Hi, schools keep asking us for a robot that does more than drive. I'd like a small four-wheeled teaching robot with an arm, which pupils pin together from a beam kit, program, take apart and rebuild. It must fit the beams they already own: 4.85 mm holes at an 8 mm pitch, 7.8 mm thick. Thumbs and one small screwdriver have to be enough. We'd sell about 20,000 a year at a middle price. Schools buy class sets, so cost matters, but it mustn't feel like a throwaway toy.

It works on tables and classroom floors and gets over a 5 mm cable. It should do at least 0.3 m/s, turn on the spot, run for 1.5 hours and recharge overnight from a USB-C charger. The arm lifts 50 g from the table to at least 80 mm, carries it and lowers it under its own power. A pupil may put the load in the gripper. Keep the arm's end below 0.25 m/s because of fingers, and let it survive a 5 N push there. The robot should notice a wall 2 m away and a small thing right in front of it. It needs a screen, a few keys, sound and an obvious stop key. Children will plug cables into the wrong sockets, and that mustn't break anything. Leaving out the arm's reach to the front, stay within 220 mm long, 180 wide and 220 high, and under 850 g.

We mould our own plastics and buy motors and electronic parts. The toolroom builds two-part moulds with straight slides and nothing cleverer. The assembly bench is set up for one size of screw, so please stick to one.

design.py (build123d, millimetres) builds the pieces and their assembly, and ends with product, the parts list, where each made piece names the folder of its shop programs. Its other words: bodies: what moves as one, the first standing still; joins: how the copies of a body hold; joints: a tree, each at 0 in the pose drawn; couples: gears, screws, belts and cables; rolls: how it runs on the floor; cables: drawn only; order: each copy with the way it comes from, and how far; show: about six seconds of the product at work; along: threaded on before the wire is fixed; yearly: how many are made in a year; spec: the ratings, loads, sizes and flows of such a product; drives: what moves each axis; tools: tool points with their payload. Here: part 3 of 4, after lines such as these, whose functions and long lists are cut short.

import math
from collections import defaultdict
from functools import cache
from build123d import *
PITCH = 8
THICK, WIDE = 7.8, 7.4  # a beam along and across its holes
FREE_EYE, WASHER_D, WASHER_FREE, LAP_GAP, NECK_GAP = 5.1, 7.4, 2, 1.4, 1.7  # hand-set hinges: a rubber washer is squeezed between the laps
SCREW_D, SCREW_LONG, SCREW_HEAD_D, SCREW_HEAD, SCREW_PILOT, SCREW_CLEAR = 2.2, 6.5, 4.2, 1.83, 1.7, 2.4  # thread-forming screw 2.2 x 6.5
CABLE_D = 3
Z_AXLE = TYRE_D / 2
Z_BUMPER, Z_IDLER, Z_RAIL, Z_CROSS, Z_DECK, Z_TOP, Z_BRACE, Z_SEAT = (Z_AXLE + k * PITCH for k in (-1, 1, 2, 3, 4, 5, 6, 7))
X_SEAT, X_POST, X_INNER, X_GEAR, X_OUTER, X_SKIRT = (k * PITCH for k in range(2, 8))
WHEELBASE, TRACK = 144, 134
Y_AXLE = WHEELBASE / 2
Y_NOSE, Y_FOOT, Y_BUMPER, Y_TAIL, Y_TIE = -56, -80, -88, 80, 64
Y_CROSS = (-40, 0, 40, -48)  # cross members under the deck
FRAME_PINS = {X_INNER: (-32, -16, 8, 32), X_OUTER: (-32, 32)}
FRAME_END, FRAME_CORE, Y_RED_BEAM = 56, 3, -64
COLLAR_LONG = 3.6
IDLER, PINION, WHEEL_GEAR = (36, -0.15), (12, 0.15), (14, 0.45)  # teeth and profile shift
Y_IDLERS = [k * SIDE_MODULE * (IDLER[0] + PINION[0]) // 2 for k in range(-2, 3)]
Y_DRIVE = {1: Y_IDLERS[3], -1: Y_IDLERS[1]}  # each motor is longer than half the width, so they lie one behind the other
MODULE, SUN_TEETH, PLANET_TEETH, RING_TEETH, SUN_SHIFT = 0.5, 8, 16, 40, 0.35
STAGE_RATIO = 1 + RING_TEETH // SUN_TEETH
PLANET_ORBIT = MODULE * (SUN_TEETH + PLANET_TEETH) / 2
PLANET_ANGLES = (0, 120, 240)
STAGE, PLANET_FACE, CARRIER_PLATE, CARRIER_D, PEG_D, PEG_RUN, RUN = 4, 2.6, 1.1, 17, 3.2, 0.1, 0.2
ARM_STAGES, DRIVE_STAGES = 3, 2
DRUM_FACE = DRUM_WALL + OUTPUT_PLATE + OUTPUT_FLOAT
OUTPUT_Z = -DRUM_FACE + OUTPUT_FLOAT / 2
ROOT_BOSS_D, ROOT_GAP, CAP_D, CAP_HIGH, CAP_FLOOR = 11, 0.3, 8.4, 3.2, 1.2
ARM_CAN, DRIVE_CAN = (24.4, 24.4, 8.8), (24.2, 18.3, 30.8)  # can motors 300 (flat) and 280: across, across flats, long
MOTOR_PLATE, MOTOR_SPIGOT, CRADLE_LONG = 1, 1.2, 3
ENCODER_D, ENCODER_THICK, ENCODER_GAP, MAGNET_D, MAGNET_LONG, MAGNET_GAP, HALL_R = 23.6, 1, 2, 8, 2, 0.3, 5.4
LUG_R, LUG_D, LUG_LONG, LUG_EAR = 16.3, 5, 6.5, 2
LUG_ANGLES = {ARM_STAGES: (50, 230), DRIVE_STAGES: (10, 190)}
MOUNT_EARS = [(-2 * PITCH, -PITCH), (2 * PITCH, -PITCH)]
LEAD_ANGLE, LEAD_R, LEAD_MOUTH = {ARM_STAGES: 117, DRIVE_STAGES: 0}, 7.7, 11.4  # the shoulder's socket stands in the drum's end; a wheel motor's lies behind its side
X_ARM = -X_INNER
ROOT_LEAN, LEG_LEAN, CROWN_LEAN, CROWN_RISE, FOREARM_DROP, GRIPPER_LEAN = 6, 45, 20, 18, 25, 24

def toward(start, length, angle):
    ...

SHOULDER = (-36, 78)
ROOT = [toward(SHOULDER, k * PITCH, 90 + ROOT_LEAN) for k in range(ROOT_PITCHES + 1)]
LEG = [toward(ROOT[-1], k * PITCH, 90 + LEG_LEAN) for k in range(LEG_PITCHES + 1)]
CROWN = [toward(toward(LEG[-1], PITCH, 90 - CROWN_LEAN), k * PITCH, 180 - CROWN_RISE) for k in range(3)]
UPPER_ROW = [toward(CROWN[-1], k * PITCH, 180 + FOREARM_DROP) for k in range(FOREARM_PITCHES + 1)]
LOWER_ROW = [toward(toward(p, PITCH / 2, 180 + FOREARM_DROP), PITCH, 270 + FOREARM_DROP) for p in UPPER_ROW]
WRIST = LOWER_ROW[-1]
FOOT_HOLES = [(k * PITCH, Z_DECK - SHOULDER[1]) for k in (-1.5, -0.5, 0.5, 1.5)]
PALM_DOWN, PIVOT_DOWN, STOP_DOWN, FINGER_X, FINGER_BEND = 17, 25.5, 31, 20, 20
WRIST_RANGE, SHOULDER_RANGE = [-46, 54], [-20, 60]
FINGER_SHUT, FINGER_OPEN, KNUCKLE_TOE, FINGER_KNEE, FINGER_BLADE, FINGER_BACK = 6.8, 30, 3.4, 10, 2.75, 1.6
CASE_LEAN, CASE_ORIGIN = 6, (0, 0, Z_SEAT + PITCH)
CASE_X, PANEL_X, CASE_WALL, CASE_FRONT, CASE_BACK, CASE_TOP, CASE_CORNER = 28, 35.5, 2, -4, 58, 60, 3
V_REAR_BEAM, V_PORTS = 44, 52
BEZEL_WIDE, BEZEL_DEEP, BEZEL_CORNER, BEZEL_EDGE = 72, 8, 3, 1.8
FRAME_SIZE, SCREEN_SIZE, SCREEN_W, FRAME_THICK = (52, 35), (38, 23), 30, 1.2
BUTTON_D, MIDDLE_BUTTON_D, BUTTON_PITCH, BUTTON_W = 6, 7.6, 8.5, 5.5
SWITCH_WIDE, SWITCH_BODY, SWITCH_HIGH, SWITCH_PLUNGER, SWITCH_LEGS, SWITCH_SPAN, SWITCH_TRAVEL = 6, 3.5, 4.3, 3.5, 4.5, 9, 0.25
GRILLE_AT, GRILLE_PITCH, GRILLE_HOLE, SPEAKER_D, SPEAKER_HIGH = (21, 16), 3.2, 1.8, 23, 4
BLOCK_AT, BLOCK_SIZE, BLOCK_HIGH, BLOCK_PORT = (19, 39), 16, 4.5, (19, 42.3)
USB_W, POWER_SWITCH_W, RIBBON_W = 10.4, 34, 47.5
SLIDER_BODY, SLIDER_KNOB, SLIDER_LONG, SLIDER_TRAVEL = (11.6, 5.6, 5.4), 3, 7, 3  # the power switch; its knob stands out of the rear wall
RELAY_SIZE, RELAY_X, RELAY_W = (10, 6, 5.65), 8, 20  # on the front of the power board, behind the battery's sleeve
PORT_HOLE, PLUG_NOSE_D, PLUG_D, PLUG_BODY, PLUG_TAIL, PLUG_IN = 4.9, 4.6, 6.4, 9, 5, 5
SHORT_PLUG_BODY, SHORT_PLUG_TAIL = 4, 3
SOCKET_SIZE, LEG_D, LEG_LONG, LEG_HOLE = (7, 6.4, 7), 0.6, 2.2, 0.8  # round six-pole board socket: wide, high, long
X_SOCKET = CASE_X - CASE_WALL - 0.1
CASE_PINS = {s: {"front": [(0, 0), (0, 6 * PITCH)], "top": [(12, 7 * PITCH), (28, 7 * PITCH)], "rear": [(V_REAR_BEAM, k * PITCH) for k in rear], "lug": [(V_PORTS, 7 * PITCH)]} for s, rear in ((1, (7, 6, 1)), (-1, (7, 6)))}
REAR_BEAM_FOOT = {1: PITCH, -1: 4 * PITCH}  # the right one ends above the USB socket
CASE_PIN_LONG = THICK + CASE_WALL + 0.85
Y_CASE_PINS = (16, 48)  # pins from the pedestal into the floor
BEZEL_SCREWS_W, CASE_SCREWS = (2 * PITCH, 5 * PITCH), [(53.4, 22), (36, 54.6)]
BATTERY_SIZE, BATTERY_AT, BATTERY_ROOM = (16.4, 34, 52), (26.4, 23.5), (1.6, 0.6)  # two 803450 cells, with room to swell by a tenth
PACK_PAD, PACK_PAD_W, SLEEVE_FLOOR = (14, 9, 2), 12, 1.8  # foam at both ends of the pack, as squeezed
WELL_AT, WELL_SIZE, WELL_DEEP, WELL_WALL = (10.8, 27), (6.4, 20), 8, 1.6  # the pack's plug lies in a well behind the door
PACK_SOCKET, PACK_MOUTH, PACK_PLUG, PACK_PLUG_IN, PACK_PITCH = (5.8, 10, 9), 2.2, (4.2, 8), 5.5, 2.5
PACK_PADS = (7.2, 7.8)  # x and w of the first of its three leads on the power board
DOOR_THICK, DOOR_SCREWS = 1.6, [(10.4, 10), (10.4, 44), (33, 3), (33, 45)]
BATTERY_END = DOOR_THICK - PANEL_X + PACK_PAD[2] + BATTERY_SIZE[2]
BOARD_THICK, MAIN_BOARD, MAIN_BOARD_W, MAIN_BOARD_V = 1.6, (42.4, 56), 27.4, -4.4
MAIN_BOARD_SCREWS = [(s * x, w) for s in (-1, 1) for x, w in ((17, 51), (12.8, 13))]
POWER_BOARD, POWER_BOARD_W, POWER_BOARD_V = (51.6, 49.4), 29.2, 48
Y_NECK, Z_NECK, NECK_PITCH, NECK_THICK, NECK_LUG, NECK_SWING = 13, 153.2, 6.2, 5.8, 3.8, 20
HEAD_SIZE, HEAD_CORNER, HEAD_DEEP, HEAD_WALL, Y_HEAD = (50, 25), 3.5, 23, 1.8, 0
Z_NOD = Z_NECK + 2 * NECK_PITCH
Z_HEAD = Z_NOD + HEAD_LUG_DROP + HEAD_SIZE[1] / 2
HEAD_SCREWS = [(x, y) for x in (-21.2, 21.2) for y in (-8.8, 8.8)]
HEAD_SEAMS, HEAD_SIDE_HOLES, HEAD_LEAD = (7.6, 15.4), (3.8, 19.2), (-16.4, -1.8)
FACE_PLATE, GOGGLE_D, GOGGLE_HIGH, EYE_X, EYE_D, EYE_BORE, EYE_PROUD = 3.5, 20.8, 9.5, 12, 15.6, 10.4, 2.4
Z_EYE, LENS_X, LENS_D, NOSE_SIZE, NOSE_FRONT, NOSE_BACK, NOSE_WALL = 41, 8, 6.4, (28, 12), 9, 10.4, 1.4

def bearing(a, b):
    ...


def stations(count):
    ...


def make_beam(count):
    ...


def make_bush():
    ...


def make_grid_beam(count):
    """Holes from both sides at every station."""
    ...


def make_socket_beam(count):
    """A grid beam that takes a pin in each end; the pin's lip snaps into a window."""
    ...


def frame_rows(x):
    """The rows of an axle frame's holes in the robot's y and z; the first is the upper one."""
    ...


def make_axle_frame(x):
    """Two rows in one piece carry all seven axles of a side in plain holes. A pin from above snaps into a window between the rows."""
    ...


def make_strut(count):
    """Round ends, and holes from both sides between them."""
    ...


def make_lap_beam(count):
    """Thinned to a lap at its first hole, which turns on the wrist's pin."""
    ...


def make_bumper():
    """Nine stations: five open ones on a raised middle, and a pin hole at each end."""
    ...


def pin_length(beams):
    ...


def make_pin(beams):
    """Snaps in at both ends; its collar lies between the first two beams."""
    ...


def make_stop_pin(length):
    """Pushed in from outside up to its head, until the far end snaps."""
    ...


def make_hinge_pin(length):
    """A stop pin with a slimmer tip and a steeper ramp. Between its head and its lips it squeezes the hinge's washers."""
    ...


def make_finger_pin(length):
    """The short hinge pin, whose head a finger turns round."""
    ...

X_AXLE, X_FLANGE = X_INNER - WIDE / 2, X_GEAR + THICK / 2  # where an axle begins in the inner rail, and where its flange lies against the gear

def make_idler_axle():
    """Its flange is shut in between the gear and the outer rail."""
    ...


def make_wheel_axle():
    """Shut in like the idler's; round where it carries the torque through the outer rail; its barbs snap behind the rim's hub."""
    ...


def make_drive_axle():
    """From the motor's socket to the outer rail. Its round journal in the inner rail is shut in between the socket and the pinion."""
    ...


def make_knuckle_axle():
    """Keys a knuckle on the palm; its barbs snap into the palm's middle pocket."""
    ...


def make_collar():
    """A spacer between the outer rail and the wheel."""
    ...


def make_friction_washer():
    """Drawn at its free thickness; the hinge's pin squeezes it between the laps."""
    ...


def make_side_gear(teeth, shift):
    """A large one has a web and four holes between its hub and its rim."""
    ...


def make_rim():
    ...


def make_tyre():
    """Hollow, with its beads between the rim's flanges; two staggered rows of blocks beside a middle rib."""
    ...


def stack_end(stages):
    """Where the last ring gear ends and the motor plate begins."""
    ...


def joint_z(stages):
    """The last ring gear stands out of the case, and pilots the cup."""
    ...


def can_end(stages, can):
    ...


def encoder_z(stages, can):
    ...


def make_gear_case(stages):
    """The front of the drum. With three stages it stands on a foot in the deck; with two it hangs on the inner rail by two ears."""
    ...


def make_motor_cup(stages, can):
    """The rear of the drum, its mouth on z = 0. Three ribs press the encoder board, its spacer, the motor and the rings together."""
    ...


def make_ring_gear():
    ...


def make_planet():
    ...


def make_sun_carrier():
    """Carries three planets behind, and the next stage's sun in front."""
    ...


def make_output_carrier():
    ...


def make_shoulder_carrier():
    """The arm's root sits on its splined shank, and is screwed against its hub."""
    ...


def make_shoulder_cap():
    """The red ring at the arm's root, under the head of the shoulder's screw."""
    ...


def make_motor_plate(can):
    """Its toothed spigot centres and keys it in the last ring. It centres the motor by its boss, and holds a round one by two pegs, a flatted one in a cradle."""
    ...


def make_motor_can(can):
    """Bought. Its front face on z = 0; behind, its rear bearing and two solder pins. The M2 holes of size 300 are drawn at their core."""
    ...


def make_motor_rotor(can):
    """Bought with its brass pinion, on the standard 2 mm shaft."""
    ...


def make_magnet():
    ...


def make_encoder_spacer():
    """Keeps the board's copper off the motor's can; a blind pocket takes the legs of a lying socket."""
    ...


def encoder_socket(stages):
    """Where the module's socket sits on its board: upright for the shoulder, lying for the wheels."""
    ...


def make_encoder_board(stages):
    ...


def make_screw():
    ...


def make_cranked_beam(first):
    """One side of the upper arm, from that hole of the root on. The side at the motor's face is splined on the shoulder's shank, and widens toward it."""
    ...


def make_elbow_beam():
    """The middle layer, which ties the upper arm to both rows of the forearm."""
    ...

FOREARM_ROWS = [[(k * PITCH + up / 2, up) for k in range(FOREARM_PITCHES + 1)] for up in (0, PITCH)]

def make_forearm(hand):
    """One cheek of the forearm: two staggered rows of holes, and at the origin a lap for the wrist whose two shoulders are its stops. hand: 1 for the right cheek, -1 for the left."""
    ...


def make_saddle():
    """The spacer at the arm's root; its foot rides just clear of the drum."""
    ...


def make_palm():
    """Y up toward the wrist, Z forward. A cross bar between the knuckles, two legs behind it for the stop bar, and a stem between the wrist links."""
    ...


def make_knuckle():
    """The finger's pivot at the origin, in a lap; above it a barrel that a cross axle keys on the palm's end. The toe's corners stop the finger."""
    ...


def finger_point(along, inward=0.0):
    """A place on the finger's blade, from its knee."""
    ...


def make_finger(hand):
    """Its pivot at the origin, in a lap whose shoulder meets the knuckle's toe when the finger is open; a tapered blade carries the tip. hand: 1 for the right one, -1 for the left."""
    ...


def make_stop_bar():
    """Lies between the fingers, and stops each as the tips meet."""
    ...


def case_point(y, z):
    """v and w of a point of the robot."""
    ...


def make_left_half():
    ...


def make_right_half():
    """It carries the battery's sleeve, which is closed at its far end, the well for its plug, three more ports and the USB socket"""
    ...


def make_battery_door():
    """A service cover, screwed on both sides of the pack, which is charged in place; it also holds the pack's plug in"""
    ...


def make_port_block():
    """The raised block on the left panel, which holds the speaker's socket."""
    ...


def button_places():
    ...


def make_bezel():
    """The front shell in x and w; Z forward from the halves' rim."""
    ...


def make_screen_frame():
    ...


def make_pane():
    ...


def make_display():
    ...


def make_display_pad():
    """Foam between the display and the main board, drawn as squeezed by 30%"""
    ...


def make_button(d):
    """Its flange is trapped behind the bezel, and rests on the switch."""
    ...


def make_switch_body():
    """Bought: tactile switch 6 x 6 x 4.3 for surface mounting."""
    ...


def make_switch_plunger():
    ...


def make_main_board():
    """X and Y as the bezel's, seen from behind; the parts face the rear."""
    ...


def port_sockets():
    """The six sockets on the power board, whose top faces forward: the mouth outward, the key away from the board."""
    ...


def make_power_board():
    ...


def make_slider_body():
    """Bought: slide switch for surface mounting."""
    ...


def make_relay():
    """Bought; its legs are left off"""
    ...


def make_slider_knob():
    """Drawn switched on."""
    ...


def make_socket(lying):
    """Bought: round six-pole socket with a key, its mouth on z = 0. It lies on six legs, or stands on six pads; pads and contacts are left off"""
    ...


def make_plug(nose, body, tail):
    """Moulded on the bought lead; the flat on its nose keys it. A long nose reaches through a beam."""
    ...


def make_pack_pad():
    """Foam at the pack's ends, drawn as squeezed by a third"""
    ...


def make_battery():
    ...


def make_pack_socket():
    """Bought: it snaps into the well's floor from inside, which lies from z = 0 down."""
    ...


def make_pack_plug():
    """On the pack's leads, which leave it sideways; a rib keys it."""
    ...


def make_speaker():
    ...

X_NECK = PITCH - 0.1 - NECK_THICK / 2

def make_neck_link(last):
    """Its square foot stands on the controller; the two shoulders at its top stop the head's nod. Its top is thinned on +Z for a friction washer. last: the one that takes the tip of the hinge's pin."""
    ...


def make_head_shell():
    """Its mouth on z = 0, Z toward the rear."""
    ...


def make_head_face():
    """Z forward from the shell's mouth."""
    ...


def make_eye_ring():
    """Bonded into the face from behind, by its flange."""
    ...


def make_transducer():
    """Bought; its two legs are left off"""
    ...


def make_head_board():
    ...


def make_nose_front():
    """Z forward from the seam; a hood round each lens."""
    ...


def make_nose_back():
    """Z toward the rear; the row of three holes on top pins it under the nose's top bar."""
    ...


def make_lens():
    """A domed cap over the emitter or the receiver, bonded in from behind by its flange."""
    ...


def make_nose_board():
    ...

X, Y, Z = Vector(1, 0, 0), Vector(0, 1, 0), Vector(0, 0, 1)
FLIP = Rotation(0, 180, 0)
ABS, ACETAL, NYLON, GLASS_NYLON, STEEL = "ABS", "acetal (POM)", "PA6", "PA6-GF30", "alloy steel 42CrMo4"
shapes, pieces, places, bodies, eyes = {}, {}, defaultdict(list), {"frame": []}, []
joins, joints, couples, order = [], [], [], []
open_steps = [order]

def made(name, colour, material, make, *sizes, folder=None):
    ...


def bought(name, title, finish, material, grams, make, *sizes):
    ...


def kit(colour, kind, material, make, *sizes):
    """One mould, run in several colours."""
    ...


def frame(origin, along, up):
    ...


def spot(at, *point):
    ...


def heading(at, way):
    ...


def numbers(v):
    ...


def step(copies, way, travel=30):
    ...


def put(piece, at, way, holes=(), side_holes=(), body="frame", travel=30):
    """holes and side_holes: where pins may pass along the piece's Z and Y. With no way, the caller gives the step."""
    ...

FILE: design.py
def begin():
    open_steps.append([])


def finish(name):
    """Closes a group that is built aside."""
    steps = open_steps.pop()
    order.append({"group": name, "steps": steps})
    return ["@" + name]


BEAMS = {"beam": make_beam, "grid beam": make_grid_beam, "socket beam": make_socket_beam, "strut": make_strut, "lap beam": make_lap_beam}


def beam(colour, kind, first, last, axis, way, body="frame", travel=30):
    """A beam from its first to its last hole; axis: that of its main holes."""
    along = Vector(last) - Vector(first)
    count = round(along.length / PITCH) + 1
    row, at = stations(count), frame(first, along, axis)
    copy = put(kit(colour, f"{kind} {count}", ABS, BEAMS[kind], count), at, way, row, {"grid beam": row, "socket beam": row[1:-1], "strut": row[1:-1]}.get(kind, ()), body, travel)
    if kind == "socket beam":
        eyes.extend((Vector(end), along.normalized(), copy, body) for end in (first, last))
    return copy


def bush(colour, at, axis, way, body="frame"):
    return put(kit(colour, "bush", ABS, make_bush), Plane(Vector(at), z_dir=axis).location, way, [(0, 0)], body=body)


pinned = []


def pin(colour, kind, at, way, beams=2, body="frame", come=None):
    """A pin whose first station is at, and which reaches on along way. A plain pin goes into that first beam before the others are pushed on."""
    length = CASE_PIN_LONG if kind == "case pin" else pin_length(beams)
    make, size = {"pin": (make_pin, beams), "hinge pin": (make_hinge_pin if beams > 1 else make_finger_pin, length)}.get(kind, (make_stop_pin, length))
    start, across = Vector(at) - way * THICK / 2, Plane((0, 0, 0), z_dir=way).x_dir
    copy = put(kit(colour, {1: "short ", 2: "", 3: "long "}[beams] + kind, ACETAL, make, size), frame(start, way, across), come or (way if kind == "pin" else -way), body=body, travel=round(length + 2))
    pinned.append((copy, start, way, length, body, kind))
    return copy


def axle(colour, kind, material, make, at, come, body, keyed, snapped=()):
    """keyed: the hubs in whose cross holes it sits; snapped: the one that its barbs catch."""
    copy = put(kit(colour, f"{kind} axle", material, make), at, come, body=body)
    joins.extend([copy, other, word] for word, row in (("press", keyed), ("snap", snapped)) for other in row)
    return copy


def washer(at, axis, way, body):
    """EPDM of 60 Shore A. Squeezed by 30% it presses with about 28 N and holds 0.07 N m; by 15%, in the neck, 0.03 N m."""
    return put(made("Friction washer", "black rubber", "rubber EPDM", make_friction_washer), Plane(Vector(at), z_dir=axis).location, way, body=body, travel=10)


def hinge(name, on, moves, at, axis, **more):
    joints.append({"name": name, "type": "hinge", "on": on, "moves": moves, "at": numbers(at), "axis": numbers(axis), **more})


shapes["Screw"], pieces["Screw"] = (make_screw, ()), {"bought": f"TAPPING {SCREW_D}x{SCREW_LONG}"}


def screw(at, body="frame", travel=12):
    return put("Screw", at, heading(at, Z), body=body, travel=travel)


def board(name, make, *sizes):
    return made(name, "green", "FR4", make, *sizes)


SOCKET = bought("Socket", "round six-pole keyed socket, 2 A", "black plastic", "PBT", 0.6, make_socket, True)
PLUG_SIZES = {"Plug": (CASE_WALL + PLUG_IN, PLUG_BODY, PLUG_TAIL), "Long plug": (CASE_WALL + PLUG_IN + PITCH, PLUG_BODY, PLUG_TAIL), "Short plug": (PLUG_IN, SHORT_PLUG_BODY, SHORT_PLUG_TAIL)}


def upright_socket(at, host, body="frame"):
    copy = put(bought("Upright socket", "round six-pole keyed socket, 2 A, upright, surface mount", "black plastic", "PBT", 0.6, make_socket, False), at, heading(at, Z), body=body)
    joins.append([copy, host, "solder"])
    return copy


def plug(kind, at, socket, body="frame"):
    """One end of a bought lead, which is wired pin to pin."""
    name = bought(kind, f"round six-pole keyed {kind.lower()}, moulded on its lead", "#262627 plastic", "PVC", 1 if kind == "Short plug" else 4, make_plug, *PLUG_SIZES[kind])
    joins.append([put(name, at, heading(at, Z), body=body, travel=20), socket, "press"])
    return at, PLUG_SIZES[kind][1], sum(PLUG_SIZES[kind][1:])

def motor_module(name, at, stages, can, output, joint, rating):
    """Builds a closed module as a group. Its output carrier belongs to the body output, which turns on joint."""
    out, level = heading(at, Z), lambda z, turn=0, xy=(0, 0): at * Location((*xy, z), (0, 0, turn))
    kind, clock = "Arm" if stages == ARM_STAGES else "Drive", LEAD_ANGLE[stages] - 90
    encoder_at = level(encoder_z(stages, can), clock) * FLIP
    socket_at = encoder_at * encoder_socket(stages)
    begin()
    can_copy = put(bought(f"{kind} motor", rating, "zinc steel", "steel", 16 if can == ARM_CAN else 41, make_motor_can, can), level(stack_end(stages) - MOTOR_PLATE, clock), None)
    rotor = put(bought(f"{kind} motor rotor", rating, "brass", "steel", 0.5, make_motor_rotor, can), level(stack_end(stages) - MOTOR_PLATE), None, body=f"{name} rotor")
    step([can_copy, rotor], out)
    put(made("Encoder spacer", "White", NYLON, make_encoder_spacer), level(can_end(stages, can), clock) * FLIP, -out)
    begin()
    encoder = put(board(f"{kind} encoder board", make_encoder_board, stages), encoder_at, -out)
    if stages == ARM_STAGES:
        socket = upright_socket(socket_at, encoder)
    else:
        socket = put(SOCKET, socket_at, -out)
        joins.append([socket, encoder, "solder"])
    step(finish(f"{name} encoder"), -out)
    magnet = bought("Encoder magnet", "plastic-bonded ferrite encoder magnet 8 x 2 x 2, 6 poles", "dark grey plastic", "ferrite", 0.4, make_magnet)
    joins.extend([[encoder, can_copy, "solder"], [put(magnet, level(encoder_z(stages, can) - ENCODER_THICK - MAGNET_GAP) * FLIP, -out, body=f"{name} rotor"), rotor, "press"]])
    wired_motor = finish(f"{name} motor")

    begin()
    mounts = [(*p, joint_z(stages) + THICK / 2) for p in FOOT_HOLES] if stages == ARM_STAGES else [(*p, -THICK / 2) for p in MOUNT_EARS]
    put(made(f"{kind} gear case", "Grey", ABS, make_gear_case, stages), at, out, mounts)
    hub = put(made("Shoulder carrier", "Red", ACETAL, make_shoulder_carrier) if stages == ARM_STAGES else made("Output carrier", "Red", ACETAL, make_output_carrier), level(OUTPUT_Z), -out, body=output)
    carrier, drive = output, joint
    for k in range(stages):
        z = OUTPUT_Z - k * STAGE
        # A hand on the arm forces the shoulder's output stage back with up to 1 N m, so its planets and its sun are of hardened steel. All stages are greased.
        forced = stages == ARM_STAGES and k == 0
        planets = made("Steel planet", "steel", STEEL, make_planet) if forced else made("Planet", "#e3d9b8 plastic", NYLON, make_planet)
        ring = put(made("Ring gear", "White", ACETAL, make_ring_gear), level(-DRUM_FACE - (k + 1) * STAGE), -out)
        for n, angle in enumerate(PLANET_ANGLES, 1):
            wheel, centre = f"{name} planet {k + 1}.{n}", toward((0, 0), PLANET_ORBIT, angle)
            planet = put(planets, level(z - 0.1 - PLANET_FACE, angle * (1 + SUN_TEETH / PLANET_TEETH) + 180 / PLANET_TEETH, centre), -out, body=wheel)
            hinge(wheel, carrier, wheel, spot(at, *centre, z - PLANET_FACE / 2), X)
            couples.append({"follows": wheel, "drive": drive, "ratio": -RING_TEETH / PLANET_TEETH, "between": [planet, ring], "planet": True})
        inner = f"{name} carrier {k + 1}" if k < stages - 1 else f"{name} rotor"
        sun_copy = rotor
        if k < stages - 1:
            suns = made("Steel sun carrier", "steel", STEEL, make_sun_carrier) if forced else made("Sun carrier", "White", ACETAL, make_sun_carrier)
            sun_copy = put(suns, level(z - STAGE), -out, body=inner)
        hinge(inner, "frame", inner, spot(at, 0, 0, z - STAGE), X)
        couples.append({"follows": inner, "drive": drive, "ratio": STAGE_RATIO, "between": [sun_copy, planet], "planet": True})
        carrier = drive = inner
    put(made(f"{kind} motor plate", "Black", ACETAL, make_motor_plate, can), level(stack_end(stages) - MOTOR_PLATE, clock), -out)
    step(wired_motor, -out)
    put(made(f"{kind} motor cup", "Grey", ABS, make_motor_cup, stages, can), level(joint_z(stages)) * FLIP, -out, travel=50)
    for angle in LUG_ANGLES[stages]:
        screw(level(joint_z(stages) - LUG_EAR, 0, toward((0, 0), LUG_R, angle)) * FLIP)
    end = plug("Short plug", socket_at, socket) if stages == ARM_STAGES else plug("Plug", socket_at * Location((0, 0, CASE_WALL + 0.2)), socket)
    return {"group": finish(f"{name} module"), "hub": hub, "motor": [can_copy, rotor], "plug": end}


SIDES = {1: "left", -1: "right"}
DRIVE_MOTOR = "brushed DC motor 280, 7.4 V, 6400 rpm, 1.7 A at stall, with 8-tooth pinion and rear shaft"
ARM_MOTOR = "flat brushed DC motor 300, 7.4 V, 6000 rpm, 0.3 A at stall, with 8-tooth pinion and rear shaft"
idler = lambda s, y: f"{SIDES[s]} idler {Y_IDLERS.index(y) + 1}"
drives = {s: motor_module(SIDES[s], frame((s * (X_INNER - PITCH / 2), Y_DRIVE[s], Z_IDLER), Y * s, X * s), DRIVE_STAGES, DRIVE_CAN, idler(s, Y_DRIVE[s]), idler(s, Y_DRIVE[s]), DRIVE_MOTOR) for s in SIDES}
X_DRUM = -X_GEAR - THICK / 2 - joint_z(ARM_STAGES)
shoulder = motor_module("shoulder", frame((X_DRUM, *SHOULDER), Y, X), ARM_STAGES, ARM_CAN, "arm", "shoulder", ARM_MOTOR)


def rail(colour, x, y0, y1, z, way=Z, kind="grid beam", axis=X):
    return beam(colour, kind, (x, y0, z), (x, y1, z), axis, way)


def member(colour, half, y, z, way=Z, kind="grid beam", axis=Y):
    return beam(colour, kind, (-half, y, z), (half, y, z), axis, way)


def upright(colour, x, y, z0, z1, way, kind="beam"):
    return beam(colour, kind, (x, y, z0), (x, y, z1), X, way)


def axle_frame(name, colour, x):
    """The frame, and the pins that tie it to the rails above."""
    cross_holes = [(y, Z_IDLER) for y in FRAME_PINS[abs(x)]] + [(Y_RED_BEAM, Z_AXLE)] * (abs(x) == X_INNER)
    put(made(name, colour, ABS, make_axle_frame, abs(x)), frame((x, 0, 0), Y, X), Z, [at for row in frame_rows(abs(x)) for at in row], cross_holes)
    for y in FRAME_PINS[abs(x)]:
        pin("Black", "pin", (x, y, Z_IDLER), Z)


# ---- Inner walls, each with its drive motor
walls = {}
for s in SIDES:
    x = s * X_INNER
    begin()
    axle_frame("Inner axle frame", "Grey", x)
    rail("Black", x, -56, -8, Z_RAIL)
    rail("Black", x, 0, Y_TIE, Z_RAIL)
    for dy, dz in MOUNT_EARS:
        pin("Black", "pin", (x, Y_DRIVE[s] + dy, Z_IDLER + dz), -X * s)
    step(drives[s]["group"], -X * s)
    rail("Red", x, -Y_AXLE, Y_RED_BEAM, Z_IDLER)
    pin("Blue", "stop pin", (x, Y_RED_BEAM, Z_IDLER), -Z)
    walls[s] = finish(f"{SIDES[s]} inner wall")

# ---- Outer walls: the axle frame and four rows of rails, pinned on one another
skins = {}
for s in SIDES:
    x = s * X_OUTER
    begin()
    axle_frame("Outer axle frame", "Black", x)
    rail("White", x, -16, 16, Z_AXLE, -Z)
    pin("Blue", "stop pin", (x, -8, Z_AXLE), -X * s, 1)
    rail("White", x, -48, 48, Z_RAIL)
    pin("Blue", "pin", (x, -48, Z_RAIL), Z)
    for y in (-40, 24, 48):
        pin("Black", "pin", (x, y, Z_RAIL), Z, 2 if y == 24 else 3)
    rail("White", x, -48, -40, Z_CROSS)
    rail("Black", x, 16, 48, Z_CROSS)
    rail("White", x, -48, -32, Z_DECK)
    rail("Black", x, -24, 56, Z_DECK)
    pin("Black", "pin", (x, 24, Z_DECK), Z)
    rail("Black", x, 16, 24, Z_TOP)
    # the skirt: uprights that tie the lower rails, and the stack that carries the rear frame
    out, skirt = X * s, s * X_SKIRT
    for colour, y, low, pins in (("Dark", 8, Z_AXLE, ("Blue", "Blue")), ("Black", 16, Z_AXLE, ("Black", "Black")), ("White", 24, Z_AXLE, ("Grey", None)), ("White", 32, Z_AXLE, ("Blue", None)), ("Grey", 40, Z_BUMPER - PITCH, ("Blue", "Blue", "Black"))):
        rows = (Z_AXLE, Z_IDLER, Z_RAIL)[:len(pins)]
        upright(colour, skirt, y, low, rows[-1], out)
        for z, pin_colour in zip(rows, pins):
            if pin_colour:
                pin(pin_colour, "stop pin", (skirt, y, z), -out)
    for z in (Z_BUMPER, Z_BUMPER - PITCH):
        pin("Red", "stop pin", (skirt, 40, z), -out, 1)
    for z, end, kind, second, colour in ((Z_CROSS, 48, "beam", 32, "Grey"), (Z_DECK, 40, "beam", 40, "Grey"), (Z_TOP, Y_TAIL, "grid beam", None, None)):
        rail("White", skirt, 16, end, z, out, kind)
        pin("Blue", "stop pin", (skirt, 16, z), -out)
        if second:
            pin(colour, "stop pin", (skirt, second, z), -out)
    upright("Grey", x, Y_TIE, Z_IDLER, Z_TOP, -out)
    pin("Red", "stop pin", (skirt, Y_TIE, Z_TOP), -out)
    bush("Grey", (skirt, Y_TAIL - PITCH, Z_DECK), Z, -Z)
    pin("Blue", "stop pin", (skirt, Y_TAIL - PITCH, Z_TOP), -Z)
    skins[s] = finish(f"{SIDES[s]} outer wall")

# ---- Controller: boards first, then the front on its bezel, face down, then the halves
CASE = frame(CASE_ORIGIN, Vector(0, *toward((0, 0), 1, -CASE_LEAN)), X)
V, W = heading(CASE, X), heading(CASE, Y)
case = lambda x, v, w: spot(CASE, v, w, x)
ahead = lambda x, v, w: frame(case(x, v, w), X, -V)
astern = lambda x, v, w: frame(case(x, v, w), -X, V)
sideways = lambda s, x, v, w, key=W: frame(case(s * x, v, w), key.cross(X * s), X * s)
V_FACE = CASE_FRONT - BEZEL_DEEP

begin()
main_board = put(board("Main board", make_main_board), astern(0, MAIN_BOARD_V, MAIN_BOARD_W), V)
SWITCH = "tactile switch 6 x 6 x 4.3, surface mount, 1.6 N"
for k, (x, w) in enumerate(button_places(), 1):
    at = ahead(x, MAIN_BOARD_V, w) * Rotation(0, 0, 90)
    switch = put(bought("Switch", SWITCH, "black plastic", "PA6", 0.25, make_switch_body), at, None)
    step([switch, put(bought("Switch plunger", SWITCH, "grey plastic", ACETAL, 0.025, make_switch_plunger), at, None, body=f"key {k}")], -V)
    joins.append([switch, main_board, "solder"])
    joints.append({"name": f"key {k}", "type": "slide", "on": "frame", "moves": f"key {k}", "at": numbers(spot(at, 0, 0, SWITCH_HIGH)), "axis": numbers(V), "range": [0, SWITCH_TRAVEL]})
joins.append([put(bought("Display pad", "self-adhesive foam pad 30 x 14 x 5.5", "dark grey foam", "foam", 0.2, make_display_pad), ahead(0, MAIN_BOARD_V, SCREEN_W), -V), main_board, "glue"])
keyboard = finish("main board")

begin()
POWER_BOARD_AT = ahead(0, POWER_BOARD_V + BOARD_THICK / 2, POWER_BOARD_W)
power_board = put(board("Power board", make_power_board), POWER_BOARD_AT, V)
PORTS = [POWER_BOARD_AT * at for at in port_sockets()]
sockets = [put(SOCKET, at, heading(at, Y)) for at in PORTS]
SLIDER, SLIDER_AT = "slide switch 11.6 x 5.6, one pole, knob 3 x 7, surface mount", astern(0, POWER_BOARD_V + BOARD_THICK / 2, POWER_SWITCH_W)
slider = put(bought("Power switch", SLIDER, "zinc steel", "steel", 0.7, make_slider_body), SLIDER_AT, None)
step([slider, put(bought("Power switch knob", SLIDER, "black plastic", ACETAL, 0.1, make_slider_knob), SLIDER_AT, None, body="power knob")], V)
RELAY = bought("Relay", "double-pole signal relay 10 x 6 x 5.65, 2 A, 3 V coil of 140 mW, surface mount", "white plastic", "PBT", 0.75, make_relay)
relays = [put(RELAY, ahead(x, POWER_BOARD_V - BOARD_THICK / 2, RELAY_W), -V) for x in (-RELAY_X, RELAY_X)]
joins += [[copy, power_board, "solder"] for copy in (*sockets, slider, *relays)]
joints.append({"name": "power knob", "type": "slide", "on": "frame", "moves": "power knob", "at": numbers(spot(SLIDER_AT, 0, 0, SLIDER_BODY[2])), "axis": numbers(X), "range": [0, SLIDER_TRAVEL]})
ports = finish("power board")

begin()
bezel = put(made("Bezel", "#d6d6d4 plastic", ABS, make_bezel), ahead(0, CASE_FRONT, 0), V)
screen_frame = put(made("Screen frame", "#2b2b2c plastic", ABS, make_screen_frame), ahead(0, V_FACE + FRAME_THICK, SCREEN_W), -V)
pane = put(made("Pane", "clear", "PC", make_pane), ahead(0, V_FACE + FRAME_THICK, SCREEN_W), -V)
display = put(bought("Display", "colour LCD module 1.8 inch, 160 x 96, SPI, 3.3 V", "#6fa3b0 plastic", "glass", 6, make_display), ahead(0, V_FACE + FRAME_THICK, SCREEN_W), V)
joins += [[screen_frame, bezel, "glue"], [pane, display, "glue"]]
for k, (x, w) in enumerate(button_places(), 1):
    put(made("Button" if x else "Stop button", "#a4a5a5 plastic" if x else "Red", ABS, make_button, BUTTON_D if x else MIDDLE_BUTTON_D), ahead(x, MAIN_BOARD_V - SWITCH_HIGH, w), V, body=f"key {k}")
step(keyboard, V)
for x, w in MAIN_BOARD_SCREWS:
    screw(astern(x, MAIN_BOARD_V + BOARD_THICK, w))
front = finish("front")

half_holes = lambda s: [(v, s * w, CASE_X - 1) for row in CASE_PINS[s].values() for v, w in row] + [(case_point(Y_NECK, Z_NECK)[0], s * case_point(Y_NECK, Z_NECK)[1], 1)]
PAD = bought("Pack pad", "self-adhesive foam pad 14 x 9 x 3", "dark grey foam", "foam", 0.05, make_pack_pad)


def pack_pads(s, x, host):
    """Two pads on the sleeve's floor or on the door; the pack's leads pass between them."""
    for side in (-1, 1):
        joins.append([put(PAD, sideways(-s, -x, BATTERY_AT[0], BATTERY_AT[1] + side * PACK_PAD_W), -X * s, travel=60), host, "glue"])


WELL = sideways(-1, PANEL_X - DOOR_THICK - WELL_DEEP, *WELL_AT) * Rotation(0, 0, 180)
begin()
halves = {-1: put(made("Right half", "#bdbebd plastic", ABS, make_right_half), CASE * Rotation(180, 0, 0), -X, half_holes(-1))}
pack_socket = put(bought("Pack socket", "keyed three-pole snap-in panel socket, 2.5 pitch, 3 A, with leads", "black plastic", "PA6", 0.8, make_pack_socket), WELL, X, travel=40)
joins.append([pack_socket, halves[-1], "snap"])
pack_pads(1, BATTERY_END + PACK_PAD[2], halves[-1])
right_half = finish("right half")

begin()
halves[1] = put(made("Left half", "#bdbebd plastic", ABS, make_left_half), CASE, X, half_holes(1))
speaker = put(bought("Speaker", "small loudspeaker 23 x 4, 8 ohm, 0.5 W", "black plastic", "steel", 3, make_speaker), sideways(1, PANEL_X - CASE_WALL, *GRILLE_AT), -X, travel=40)
block = put(made("Port block", "Black", ABS, make_port_block), sideways(1, PANEL_X, *BLOCK_AT), X)
sockets.insert(0, put(SOCKET, sideways(1, PANEL_X + BLOCK_HIGH - CASE_WALL, *BLOCK_PORT), -X, travel=45))
joins += [[speaker, halves[1], "glue"], [block, halves[1], "weld"], [sockets[0], block, "glue"]]
step(ports, -X, 60)
step(front, -V)
step(right_half, -X, 70)
for v, w in CASE_SCREWS:
    screw(sideways(-1, 2, v, w), travel=40)
for s in SIDES:
    eyes.extend((Vector(s * X_SEAT, y, Z_SEAT + PITCH / 2 + 1), Z, halves[s], "frame") for y in Y_CASE_PINS)
    for w in BEZEL_SCREWS_W:
        screw(sideways(s, CASE_X, 0, w))
battery = put(bought("Battery", "lithium polymer pack 2 x 803450, 7.4 V, 1500 mAh, with protection and balancing board, and thermistor", "#3a6fb0 plastic", "lithium polymer", 62, make_battery), sideways(1, BATTERY_END, *BATTERY_AT), -X, travel=60)
put(bought("Pack plug", "keyed three-pole plug, 2.5 pitch, 3 A, on the pack's leads", "white plastic", "PA6", 0.4, make_pack_plug), WELL, -X, travel=15)
begin()
pack_pads(-1, PANEL_X - DOOR_THICK, put(made("Battery door", "#bdbebd plastic", ABS, make_battery_door), CASE * Location((0, 0, DOOR_THICK - PANEL_X)) * Rotation(180, 0, 0), -X))
step(finish("door"), -X)
for v, w in DOOR_SCREWS:
    screw(sideways(-1, PANEL_X, v, w))
for s in SIDES:  # edge beams
    x, out = s * X_INNER, X * s
    for row, colour, first, last, pins in (("front", "Grey", (0, 0), (0, 6 * PITCH), ("Blue", "Grey")), ("top", "White", (4, 7 * PITCH), (36, 7 * PITCH), ("Red", "Red")),
                                           ("rear", "Grey", (V_REAR_BEAM, REAR_BEAM_FOOT[s]), (V_REAR_BEAM, 7 * PITCH), ("Blue", "Blue", "Grey")), ("lug", "White", (V_PORTS, 7 * PITCH), (V_PORTS, 6 * PITCH), ("Blue",))):
        beam(colour, "beam", case(x, *first), case(x, *last), X, out)
        for at, pin_colour in zip(CASE_PINS[s][row], pins):
            pin(pin_colour, "case pin", case(x, *at), -out)
for s in SIDES:  # the seat under the floor
    rail("Blue", s * X_SEAT, 0, 48, Z_SEAT, -Z)
    for y in Y_CASE_PINS:
        pin("Black", "case pin", (s * X_SEAT, y, Z_SEAT), Z)
for x in (-PITCH, 0, PITCH):
    bush("Dark", (x, 0, Z_SEAT), X, -Y)
pin("Black", "stop pin", (X_SEAT, 0, Z_SEAT), -X, 3)
pin("Black", "stop pin", (-X_SEAT, 0, Z_SEAT), X)
controller = finish("controller")

# ---- Head: Z of the face forward, Z of the shell backward
forward = lambda x, up, ahead_by: frame((x, Y_HEAD - ahead_by, Z_HEAD + up), X, -Y)
begin()
head_board = put(board("Head board", make_head_board), forward(0, 0, 0) * FLIP, Y, body="head")
transducer = bought("Transducer", "ultrasonic transducer 40 kHz, 10 x 7", "#1c6d96 plastic", "aluminium", 1, make_transducer)
for x in (-EYE_X, EYE_X):
    joins.append([put(transducer, forward(x, 0, 0), -Y, body="head"), head_board, "solder"])
HEAD_SOCKET = Location((*HEAD_LEAD, BOARD_THICK + SOCKET_SIZE[2]), (0, 0, 90))
HEAD_PORT = forward(0, 0, 0) * FLIP * HEAD_SOCKET
head_socket = upright_socket(HEAD_PORT, head_board, "head")
ranger = finish("ranger")
begin()
face = put(made("Head face", "Black", ABS, make_head_face), forward(0, 0, 0), Y, body="head")
for x in (-EYE_X, EYE_X):
    joins.append([put(made("Eye ring", "White", ABS, make_eye_ring), forward(x, 0, GOGGLE_HIGH - 2.2), Y, body="head"), face, "glue"])
step(ranger, Y)
head_shell = put(made("Head shell", "White", ABS, make_head_shell), forward(0, 0, 0) * FLIP, Y, body="head")
for x, up in HEAD_SCREWS:
    screw(forward(x, up, 1.4), "head")
head_plug = plug("Long plug", HEAD_PORT * Location((0, 0, CASE_WALL + PITCH)), head_socket, "head")
head = finish("head")

# ---- Nose sensor
Y_SEAM = Y_NOSE - PITCH / 2 - 0.1 - NOSE_BACK
NOSE_BOARD_AT, NOSE_SOCKET = frame((0, Y_SEAM + 1, Z_EYE), X, -Y), Location((0, 0, -SOCKET_SIZE[2])) * FLIP
begin()
nose_socket = upright_socket(NOSE_BOARD_AT * NOSE_SOCKET, put(board("Nose board", make_nose_board), NOSE_BOARD_AT, Y))
nose_board = finish("nose board")
begin()
nose_front = put(made("Nose front", "Black", ABS, make_nose_front), frame((0, Y_SEAM, Z_EYE), X, -Y), Y)
for x in (-LENS_X, LENS_X):
    joins.append([put(made("Lens", "#b01018 plastic", "PC", make_lens), frame((x, Y_SEAM - NOSE_FRONT + 2.4 + NOSE_WALL, Z_EYE), X, -Y), Y), nose_front, "glue"])
step(nose_board, Y)
nose_back = put(made("Nose back", "#d6d6d4 plastic", ABS, make_nose_back), frame((0, Y_SEAM, Z_EYE), -X, Y), Y, [(k * PITCH, Z_CROSS - Z_EYE, NOSE_BACK - THICK / 2) for k in (-1, 0, 1)])
joins.append([nose_back, nose_front, "weld"])
nose_plug = plug("Plug", frame((0, Y_SEAM + NOSE_BACK, Z_EYE), -X, Y), nose_socket)
nose = finish("nose sensor")

# ---- Gripper
DOWN, FORE = Vector(0, *toward((0, 0), 1, 270 - GRIPPER_LEAN)), Vector(0, *toward((0, 0), 1, 180 - GRIPPER_LEAN))
grip = lambda x, down, fore=0: Vector(X_ARM + x, *WRIST) + DOWN * down + FORE * fore
begin()
palm = put(made("Palm", "Black", ABS, make_palm), frame(grip(0, 0, -PITCH), X, FORE), FORE, [(s * PITCH, -STOP_DOWN, -THICK) for s in SIDES], body="hand")
eyes.extend((grip(0, k * PITCH), X, palm, "hand") for k in (1, 2))
for s in SIDES:
    pin("Grey", "pin", grip(s * PITCH, STOP_DOWN, 0.2 - 2 * PITCH), FORE, body="hand")
put(made("Stop bar", "#d6d6d4 plastic", ABS, make_stop_bar), frame(grip(0, STOP_DOWN, 0.2 - PITCH), X, FORE), FORE, [(s * PITCH, 0) for s in SIDES], body="hand")
gripper = open_steps.pop()
fingers, fingertips = {}, {}
for s in SIDES:
    name, at = f"{SIDES[s]} finger", frame(grip(s * FINGER_X, PIVOT_DOWN, -PITCH), DOWN, FORE)
    on_blade = lambda k, inward=0.0: (lambda along, across: spot(at, along, -s * across))(*finger_point(k * PITCH, inward))
    inward, tip = on_blade(0, 1) - on_blade(0), FINGER_BLADE + 0.1
    begin()
    fingers[s] = put(made(name.capitalize(), "Black", ABS, make_finger, -s), at, X, body=name)
    fingertips[s] = beam("Red", "strut", on_blade(1, tip), on_blade(3, tip), inward, inward, name)
    for k in (1, 2):
        eyes.append((on_blade(k, (FINGER_BLADE - THICK) / 2), inward, fingers[s], name))
        pin("Red" if k > 1 else "Black", "case pin", on_blade(k, tip), -inward, body=name)
    pin("Black", "hinge pin", at.position, -FORE, 1, "hand")
    brake = washer(at.position, FORE, -FORE, "hand")
    finger = finish(name)
    open_steps.append(gripper)
    knuckle = put(made("Knuckle", "Black", ABS, make_knuckle), at, X * s, [(0, 0)], body="hand")
    axle("Red", "knuckle", GLASS_NYLON, make_knuckle_axle, frame(grip(s * (FINGER_X + THICK / 2), PALM_DOWN, -PITCH), -X * s, FORE), X * s, "hand", [knuckle], [palm])
    step(finger, FORE)
    hinge(name, "hand", name, at.position, FORE * s, range=[-FINGER_SHUT, FINGER_OPEN], holds_by=[brake, fingers[s]])
    open_steps.pop()
open_steps.append(gripper)
gripper = finish("gripper")

# ---- Arm, built flat from its middle layer
arm_at = lambda layer, p=(0, 0): Vector(X_ARM + layer * PITCH, *p)
cranked_holes = lambda first: ROOT[max(first, 1):] + LEG[1:] + CROWN[:2]
begin()
put(made("Elbow beam", "White", ABS, make_elbow_beam), frame(arm_at(0), Y, X), X, [LEG[-1], *CROWN, *UPPER_ROW[1:4], LOWER_ROW[0], LOWER_ROW[2]], body="arm")
put(made("Short cranked beam", "#d6d6d4 plastic", ABS, make_cranked_beam, 3), frame(arm_at(-1), Y, X), -X, cranked_holes(3), body="arm")
put(made("Saddle", "Black", ABS, make_saddle), frame(arm_at(0, SHOULDER), arm_at(0, ROOT[1]) - arm_at(0, SHOULDER), X), X, stations(5)[3:], body="arm")
for colour, p in (("Grey", ROOT[5]), ("Dark", LEG[2]), ("Black", LEG[-2])):
    bush(colour, arm_at(0, p), X, X, "arm")
put(made("Cranked beam", "#d6d6d4 plastic", ABS, make_cranked_beam, 0), frame(arm_at(1), Y, X), X, cranked_holes(0), body="arm")
for colour, p in (("Grey", ROOT[3]), ("Blue", ROOT[4]), ("Grey", ROOT[5]), ("Grey", LEG[2]), ("Grey", LEG[-2]), ("Black", LEG[-1]), ("Blue", CROWN[0])):
    pin(colour, "stop pin", arm_at(1, p), -X, 3, "arm")


def cheek(s):
    at = frame(arm_at(s, WRIST), arm_at(s, LOWER_ROW[0]) - arm_at(s, WRIST), -X * s)
    return put(made(f"{SIDES[s].capitalize()} forearm", "White", ABS, make_forearm, -s), at, X * s, [(x, -s * y) for row in FOREARM_ROWS for x, y in row], body="arm")


# The left cheek takes its pins first. Washers, links and bushes are threaded on them, and the right cheek snaps on last and squeezes the washers.
left_cheek = cheek(1)
for colour, p in (("Blue", UPPER_ROW[0]), ("Grey", UPPER_ROW[2]), ("Grey", UPPER_ROW[-1]), ("Grey", LOWER_ROW[0]), ("Grey", LOWER_ROW[2])):
    pin(colour, "stop pin", arm_at(1, p), -X, 3, "arm")
pin("Blue", "hinge pin", arm_at(1, WRIST), -X, 3, "arm")
wrist_washer = washer(grip(PITCH, 0), X, -X, "hand")
beam("Black", "lap beam", grip(PITCH, 0), grip(PITCH, 2 * PITCH), X, -X, "hand")
for k in (1, 2):
    pin("Blue" if k > 1 else "Black", "stop pin", grip(PITCH, k * PITCH), -X, 3, "hand")
for colour, p in (("Black", UPPER_ROW[-1]), ("White", WRIST)):
    bush(colour, arm_at(0, p), X, -X, "arm")
step(gripper, -X, 60)
beam("Black", "lap beam", grip(-PITCH, 0), grip(-PITCH, 2 * PITCH), -X, -X, "hand")
washer(grip(-PITCH, 0), X, -X, "hand")
cheek(-1)
arm = finish("arm")

# ---- Chassis: the inner walls and what ties them
member("Black", X_INNER, Y_CROSS[0], Z_CROSS, kind="beam", axis=Z)
for s in SIDES:
    step(walls[s], X * s, 70)
for y in Y_CROSS[1:]:
    for s in SIDES:
        pin("Black", "pin", (s * X_INNER, y, Z_RAIL), Z)
    member("Black", X_INNER, y, Z_CROSS, kind="grid beam" if y == Y_CROSS[3] else "beam", axis=Z)
for s in SIDES:
    rail("Black", s * X_INNER, -48, -24, Z_DECK)
    pin("Black", "stop pin", (s * X_INNER, Y_CROSS[0], Z_DECK), -Z, 3)
    pin("Blue", "pin", (s * X_INNER, Y_TIE, Z_RAIL), Z, 3)
    bush("Black", (s * X_INNER, Y_TIE, Z_CROSS), Z, Z)
member("Black", X_GEAR, Y_TIE, Z_DECK, kind="socket beam", axis=Z)

# ---- Deck
for x in range(-X_POST, X_POST + 1, PITCH):
    for y in Y_CROSS[:{X_POST: 1, X_SEAT: 3}.get(abs(x), 2)]:
        pin("Black", "pin", (x, y, Z_CROSS), Z)
    if abs(x) == X_SEAT:
        rail("Black", x, -40, 40, Z_DECK)
        pin("Black", "pin", (x, 24, Z_DECK), Z)
        rail("Black", x, 16, 32, Z_TOP)
    else:
        rail("Black", x, -40, -16 if abs(x) == X_POST else 8, Z_DECK, kind="grid beam" if abs(x) == X_POST else "beam", axis=Z)
for x in (PITCH, X_SEAT):
    pin("Black", "pin", (x, -16, Z_DECK), Z)
rail("White", X_SEAT, -32, -8, Z_TOP)
rail("Grey", PITCH, -24, -8, Z_TOP)
bush("Red", (PITCH, -32, Z_TOP), X, -Y)
pin("Blue", "stop pin", (X_SEAT, -32, Z_TOP), -X)
for x in (-PITCH, PITCH):
    pin("Black", "pin", (x, 8, Z_DECK), Z, 3)
for z in (Z_TOP, Z_BRACE):
    member("Black", X_SEAT, 8, z, kind="beam", axis=Z)

# ---- Pedestal posts
for s in SIDES:
    x, out = s * X_POST, X * s
    for colour, y, top, rows in (("Grey", -8, Z_TOP, (Z_DECK,)), ("Black", 8, Z_SEAT, (Z_DECK,)), ("Grey", 16, Z_BRACE, (Z_DECK, Z_TOP)), ("Black", 32, Z_SEAT, (Z_DECK, Z_TOP))):
        upright(colour, x, y, Z_DECK, top, out)
        for z in rows + ((Z_TOP,) if y < 0 < s else ()):
            pin("Blue", "stop pin", (x, y, z), -out)

# ---- Nose: top bar, sensor, struts and bumper
for x in (-X_SEAT, X_SEAT):
    pin("Black", "pin", (x, Y_CROSS[3], Z_CROSS), -Y)
member("Black", X_SEAT, Y_NOSE, Z_CROSS, -Y, axis=Z)
for x in (-PITCH, PITCH):
    pin("Blue" if x > 0 else "Grey", "pin", (x, Y_NOSE, Z_CROSS), -Y)
for x in (-X_POST, X_POST):
    pin("Black", "pin", (x, Y_CROSS[3], Z_CROSS), Z)
step(nose, -Y)
pin("Black", "pin", (0, Y_NOSE, Z_CROSS), Z)
member("Black", X_POST, Y_NOSE + PITCH, Z_DECK, axis=Z)
member("White", X_SEAT, Y_NOSE, Z_DECK, kind="socket beam")
for x in (-PITCH, PITCH):
    pin("Black", "stop pin", (x, Y_NOSE, Z_DECK), Y)
for s in SIDES:
    beam("White", "strut", (s * X_POST, Y_NOSE, Z_DECK), (s * X_POST, Y_FOOT, Z_AXLE), X, -Y)
    pin("Blue", "stop pin", (s * X_POST, Y_NOSE, Z_DECK), -X * s)
member("Black", X_SEAT, Y_FOOT, Z_AXLE, -Y, "socket beam")
for s in SIDES:
    pin("Blue", "stop pin", (s * X_INNER, Y_FOOT, Z_AXLE), -X * s, 3)
member("Grey", X_SEAT, Y_FOOT + PITCH, Z_AXLE, -Z)
pin("Black", "stop pin", (0, Y_FOOT, Z_AXLE), Y)
member("White", X_INNER, Y_FOOT, Z_BUMPER, -Z)
for s in SIDES:
    pin("Blue", "stop pin", (s * PITCH, Y_FOOT, Z_BUMPER), Z)
put(made("Bumper", "White", ABS, make_bumper), frame((-X_INNER, Y_BUMPER, Z_BUMPER), X, -Y), -Y, stations(9)[::8])
for s in SIDES:
    pin("Blue", "stop pin", (s * X_INNER, Y_BUMPER, Z_BUMPER), Y)

# ---- Side gears, outer walls and wheels
wheel_turn = lambda y: (lambda a: a + 180 + a * IDLER[0] / WHEEL_GEAR[0])(bearing((math.copysign(Y_IDLERS[-1], y), Z_IDLER), (y, Z_AXLE)))
spoke = lambda angle: Vector(0, *toward((0, 0), 1, angle))
SIDE_GEARS = {IDLER: ("Idler gear", NYLON), PINION: ("Pinion", ACETAL), WHEEL_GEAR: ("Wheel gear", ACETAL)}
tyres = []

for s in SIDES:
    out = X * s
    train = [(idler(s, y), y, Z_IDLER, PINION if k % 2 else IDLER, 0 if k % 2 else 180 / IDLER[0]) for k, y in enumerate(Y_IDLERS[::-1])]
    train = [(f"{SIDES[s]} wheel", Y_AXLE, Z_AXLE, WHEEL_GEAR, wheel_turn(Y_AXLE)), *train, (f"{SIDES[s]} front wheel", -Y_AXLE, Z_AXLE, WHEEL_GEAR, wheel_turn(-Y_AXLE))]
    gears, shafts = [], {}
    for name, y, z, size, turn in train:
        if y == Y_DRIVE[s]:
            shafts[name] = axle("Black", "drive", ACETAL, make_drive_axle, frame((s * X_POST, y, z), out, spoke(turn)), out, name, [drives[s]["hub"]])
        copy = put(made(SIDE_GEARS[size][0], "Black", SIDE_GEARS[size][1], make_side_gear, *size), frame((s * X_GEAR, y, z), spoke(turn), X), out, body=name)
        if name in shafts:
            joins.append([shafts[name], copy, "press"])
        else:
            kind = ("wheel", ACETAL, make_wheel_axle) if z == Z_AXLE else ("idler", ACETAL, make_idler_axle)
            shafts[name] = axle("Red" if y == Y_IDLERS[1] else "Black", *kind, frame((s * X_AXLE, y, z), out, spoke(turn)), out, name, [copy])
        hinge(name, "frame", name, (s * X_GEAR, y, z), X)
        if gears:
            couples.append({"follows": name, "drive": gears[-1][0], "ratio": -gears[-1][2] / size[0], "between": [copy, gears[-1][1]]})
        gears.append((name, copy, size[0]))
    if s > 0:
        rail("Black", X_GEAR, -48, 48, Z_DECK)
    else:
        rail("Black", -X_GEAR, -16, 48, Z_DECK)
        step(shoulder["group"], Z)
    step(skins[s], out, 40)
    for colour, y in (("Blue", -48), ("Black", -32)):
        pin(colour, "stop pin", (s * X_OUTER, y, Z_DECK), -out, 3)
    for colour, y in (("Black", -24), ("Black", -8), ("Blue", 8), ("Blue", Y_TIE)):
        pin(colour, "stop pin", (s * X_OUTER, y, Z_DECK), -out, 3 if y == -24 else 2)
    for name, y, z, _, turn in (train[0], train[-1]):
        begin()
        at = frame((s * TRACK / 2, y, z), spoke(turn), out)
        rim = put(made("Rim", "#a3a4a3 plastic", ABS, make_rim), at, out, body=name)
        tyres.append([name, put(made("Tyre", "#2e2e2f rubber", "TPE", make_tyre), at, out, body=name)])
        joins += [[tyres[-1][1], rim, "press"], [shafts[name], rim, "snap"]]
        wheel = finish(name)
        put(made("Collar", "Black", ABS, make_collar), frame((s * (X_OUTER + THICK / 2 + 0.3 + COLLAR_LONG / 2), y, z), spoke(turn), out), out, body=name)
        step(wheel, out)
member("Grey", X_OUTER, Y_TAIL, Z_TOP, kind="socket beam")
for s in SIDES:
    pin("Red", "stop pin", (s * X_SKIRT, Y_TAIL, Z_TOP), -X * s)

# ---- Arm on its motor
order.append({"put": arm, "path": [numbers(X * (PITCH + 1)), numbers(Z * 60)]})
ROOT_FACE = frame(arm_at(1, SHOULDER) + X * THICK / 2, Y, X)
put(made("Shoulder cap", "Red", ABS, make_shoulder_cap), ROOT_FACE, X, body="arm", travel=8)
screw(ROOT_FACE * Location((0, 0, CAP_FLOOR)), "arm")

# ---- Controller on the pedestal, then neck and head
step(controller, Y, 100)
for s in SIDES:
    out = X * s
    for y, colour in ((0, "Grey"), (24, "Black"), (40, "Black")):
        bush(colour, (s * X_POST, y, Z_SEAT), X, out)
    rail("Grey", s * X_INNER, 0, 8, Z_SEAT, out, "beam")
    rail("Black", s * X_INNER, 16, 40, Z_SEAT, out, "beam")
    for y, colour in ((0, "Blue"), (8, "Blue"), (24, "Black"), (32, "Black"), (40, "Blue")):
        pin(colour, "stop pin", (s * X_INNER, y, Z_SEAT), -out, 3 if y else 2)


def neck_link(s):
    put(made(f"{SIDES[s].capitalize()} neck link", "Black", ABS, make_neck_link, s < 0), frame((s * X_NECK, Y_NECK, Z_NECK), Z, -X * s), X * s, [(0, 0), (2 * NECK_PITCH, 0)])


# Washers and head are threaded on the hinge's pin; the right link snaps on last and squeezes the washers.
X_NECK_WASHER = (NECK_LUG + NECK_GAP) / 2
begin()
neck_link(1)
pin("Blue", "hinge pin", (PITCH / 2, Y_NECK, Z_NOD), -X)
neck_washer = washer((X_NECK_WASHER, Y_NECK, Z_NOD), X, -X, "frame")
step(head, -X, 40)
washer((-X_NECK_WASHER, Y_NECK, Z_NOD), X, -X, "frame")
neck_link(-1)
step(finish("neck"), Z)
pin("Blue", "stop pin", (PITCH / 2, Y_NECK, Z_NECK), -X)

# ---- The controller's plugs: the speaker's, then three on each side at the rear edge; a long one reaches through a beam
PLUGS = [plug("Plug", sideways(1, PANEL_X + BLOCK_HIGH, *BLOCK_PORT), sockets[0])]
for at, socket, long in zip(PORTS, sockets[1:], (True, False, True) * 2):
    PLUGS.append(plug("Long plug" if long else "Plug", at * Location((0, 0, CASE_X - X_SOCKET + PITCH * long)), socket))

dot = lambda a, b: sum(p * q for p, q in zip(a, b))
openings = [(tuple(at), tuple(axis), copy, body) for at, axis, copy, body in eyes]
for copy, start, way, length, body, kind in pinned:
    start, way = tuple(start), tuple(way)
    for at, axis, other, other_body in openings:
        deep = math.dist(at, start)
        if other_body == body and deep < length and abs(dot(axis, way)) > 0.99 and dot(at, way) - dot(start, way) > deep - 0.01:
            lip = deep > length - PITCH / 2 or kind == "pin" and deep < PITCH
            joins.append([copy, other, "snap" if lip else "press"])

hinge("shoulder", "frame", "arm", (X_DRUM, *SHOULDER), X, range=SHOULDER_RANGE)
hinge("wrist", "arm", "hand", arm_at(0, WRIST), X, range=WRIST_RANGE, holds_by=[wrist_washer, left_cheek])
hinge("neck", "frame", "head", (0, Y_NECK, Z_NOD), X, range=[-NECK_SWING, NECK_SWING], holds_by=[neck_washer, head_shell])

# Supply rails
#   7.4 V, 0.9 A in use and 3 A with all three motors stalled: the pack (its own protection, balancing and thermistor), its 3 A plug, a resettable fuse of 2.5 A,
#     and a transistor behind the slide switch; it feeds the two bridge chips (1.5 A a bridge) and the converter.
#   3.3 V, 0.7 A: the converter on the power board; it feeds the main board through a keyed 24-way lead, the amplifier, the relays' coils, and pin 4 of the motor and sensor ports.
#   5 V, 0.6 A: the USB socket; it feeds only the charger.
# Drives and inputs, each on one six-core lead of 0.14 mm2 with a keyed plug at both ends (motor, motor, ground, 3.3 V, two signals)
#   right wheels: bridge U1 A, left front port; left wheels: bridge U2 A, right front port; shoulder: bridge U2 B, right top port.
#   The three motor ports are alike and limited to 1.25 A. Each motor has its own resettable fuse on its board: the wheels' hold 0.6 A and trip at 1.2, the shoulder's 0.12 and 0.29.
#   Each motor's two Hall signals come back on its own lead. The shoulder's board swaps them, so that they count backward on a wheel's port.
#   The controller holds each position by its encoder, and stops a motor that gives no counts for a second, or that starts backward by three counts.
#   A relay for each bridge chip shorts the chip's motors while it sleeps or has no power. The sleep input also switches the coil, and the program waits 10 ms after waking a chip.
#   head's ranger: left top port; nose sensor: right middle port.
#   speaker: amplifier U5, left bottom port and the patch lead to the block, on the two signal cores, so that no motor port can drive it.
#   The middle key is the stop button: it pulls the sleep input of both bridge chips low, and the program then keeps it low.
def run(body, *points):
    return [[body, numbers(p)] for p in points]


def straight(body, at, *reaches):
    """Points on the axis of a plug, in the order given."""
    way = heading(at, Z) * (1 if reaches[-1] > reaches[0] else -1)
    return [[body, numbers(spot(at, 0, 0, z)), numbers(way)] for z in reaches]


def lead(first, last, *between_them, body="frame"):
    at, seat, tail = last
    return {"d": CABLE_D, "finish": "black rubber", "through": straight("frame", *first) + [p for part in between_them for p in part] + straight(body, at, tail, seat)}


def under_deck(x):
    """Forward along the middle, far from the side gears: over each wheel motor and under the cross members, which keep the lead there."""
    return run("frame", *[(x, y, z) for y, z in ((35, 56.5), (24, 52), (12, 46.5), (0, 43.6), (-12, 46.8), (-22, 49.9), (-29.5, 48.8), (-35, 44.9))])


def wire(d, finish, *points):
    return {"d": d, "finish": finish, "through": run("frame", *[case(*p) for p in points])}


V_POWER_FACE, V_MAIN_BACK, X_SPEAKER, X_BLOCK = POWER_BOARD_V - BOARD_THICK / 2, MAIN_BOARD_V + BOARD_THICK, PANEL_X - CASE_WALL - SPEAKER_HIGH, PANEL_X + BLOCK_HIGH - CASE_WALL - SOCKET_SIZE[2]
X_PACK_LEADS, X_PACK_SOCKET = BATTERY_END - BATTERY_SIZE[2] - 0.6, DOOR_THICK + WELL_DEEP - PANEL_X + PACK_SOCKET[2] - PACK_MOUTH
PACK_LEADS = [(colour, WELL_AT[1] + (k - 1) * PACK_PITCH, PACK_PADS[0] + 2 * k) for k, colour in enumerate(("red plastic", "white plastic", "black plastic"))]
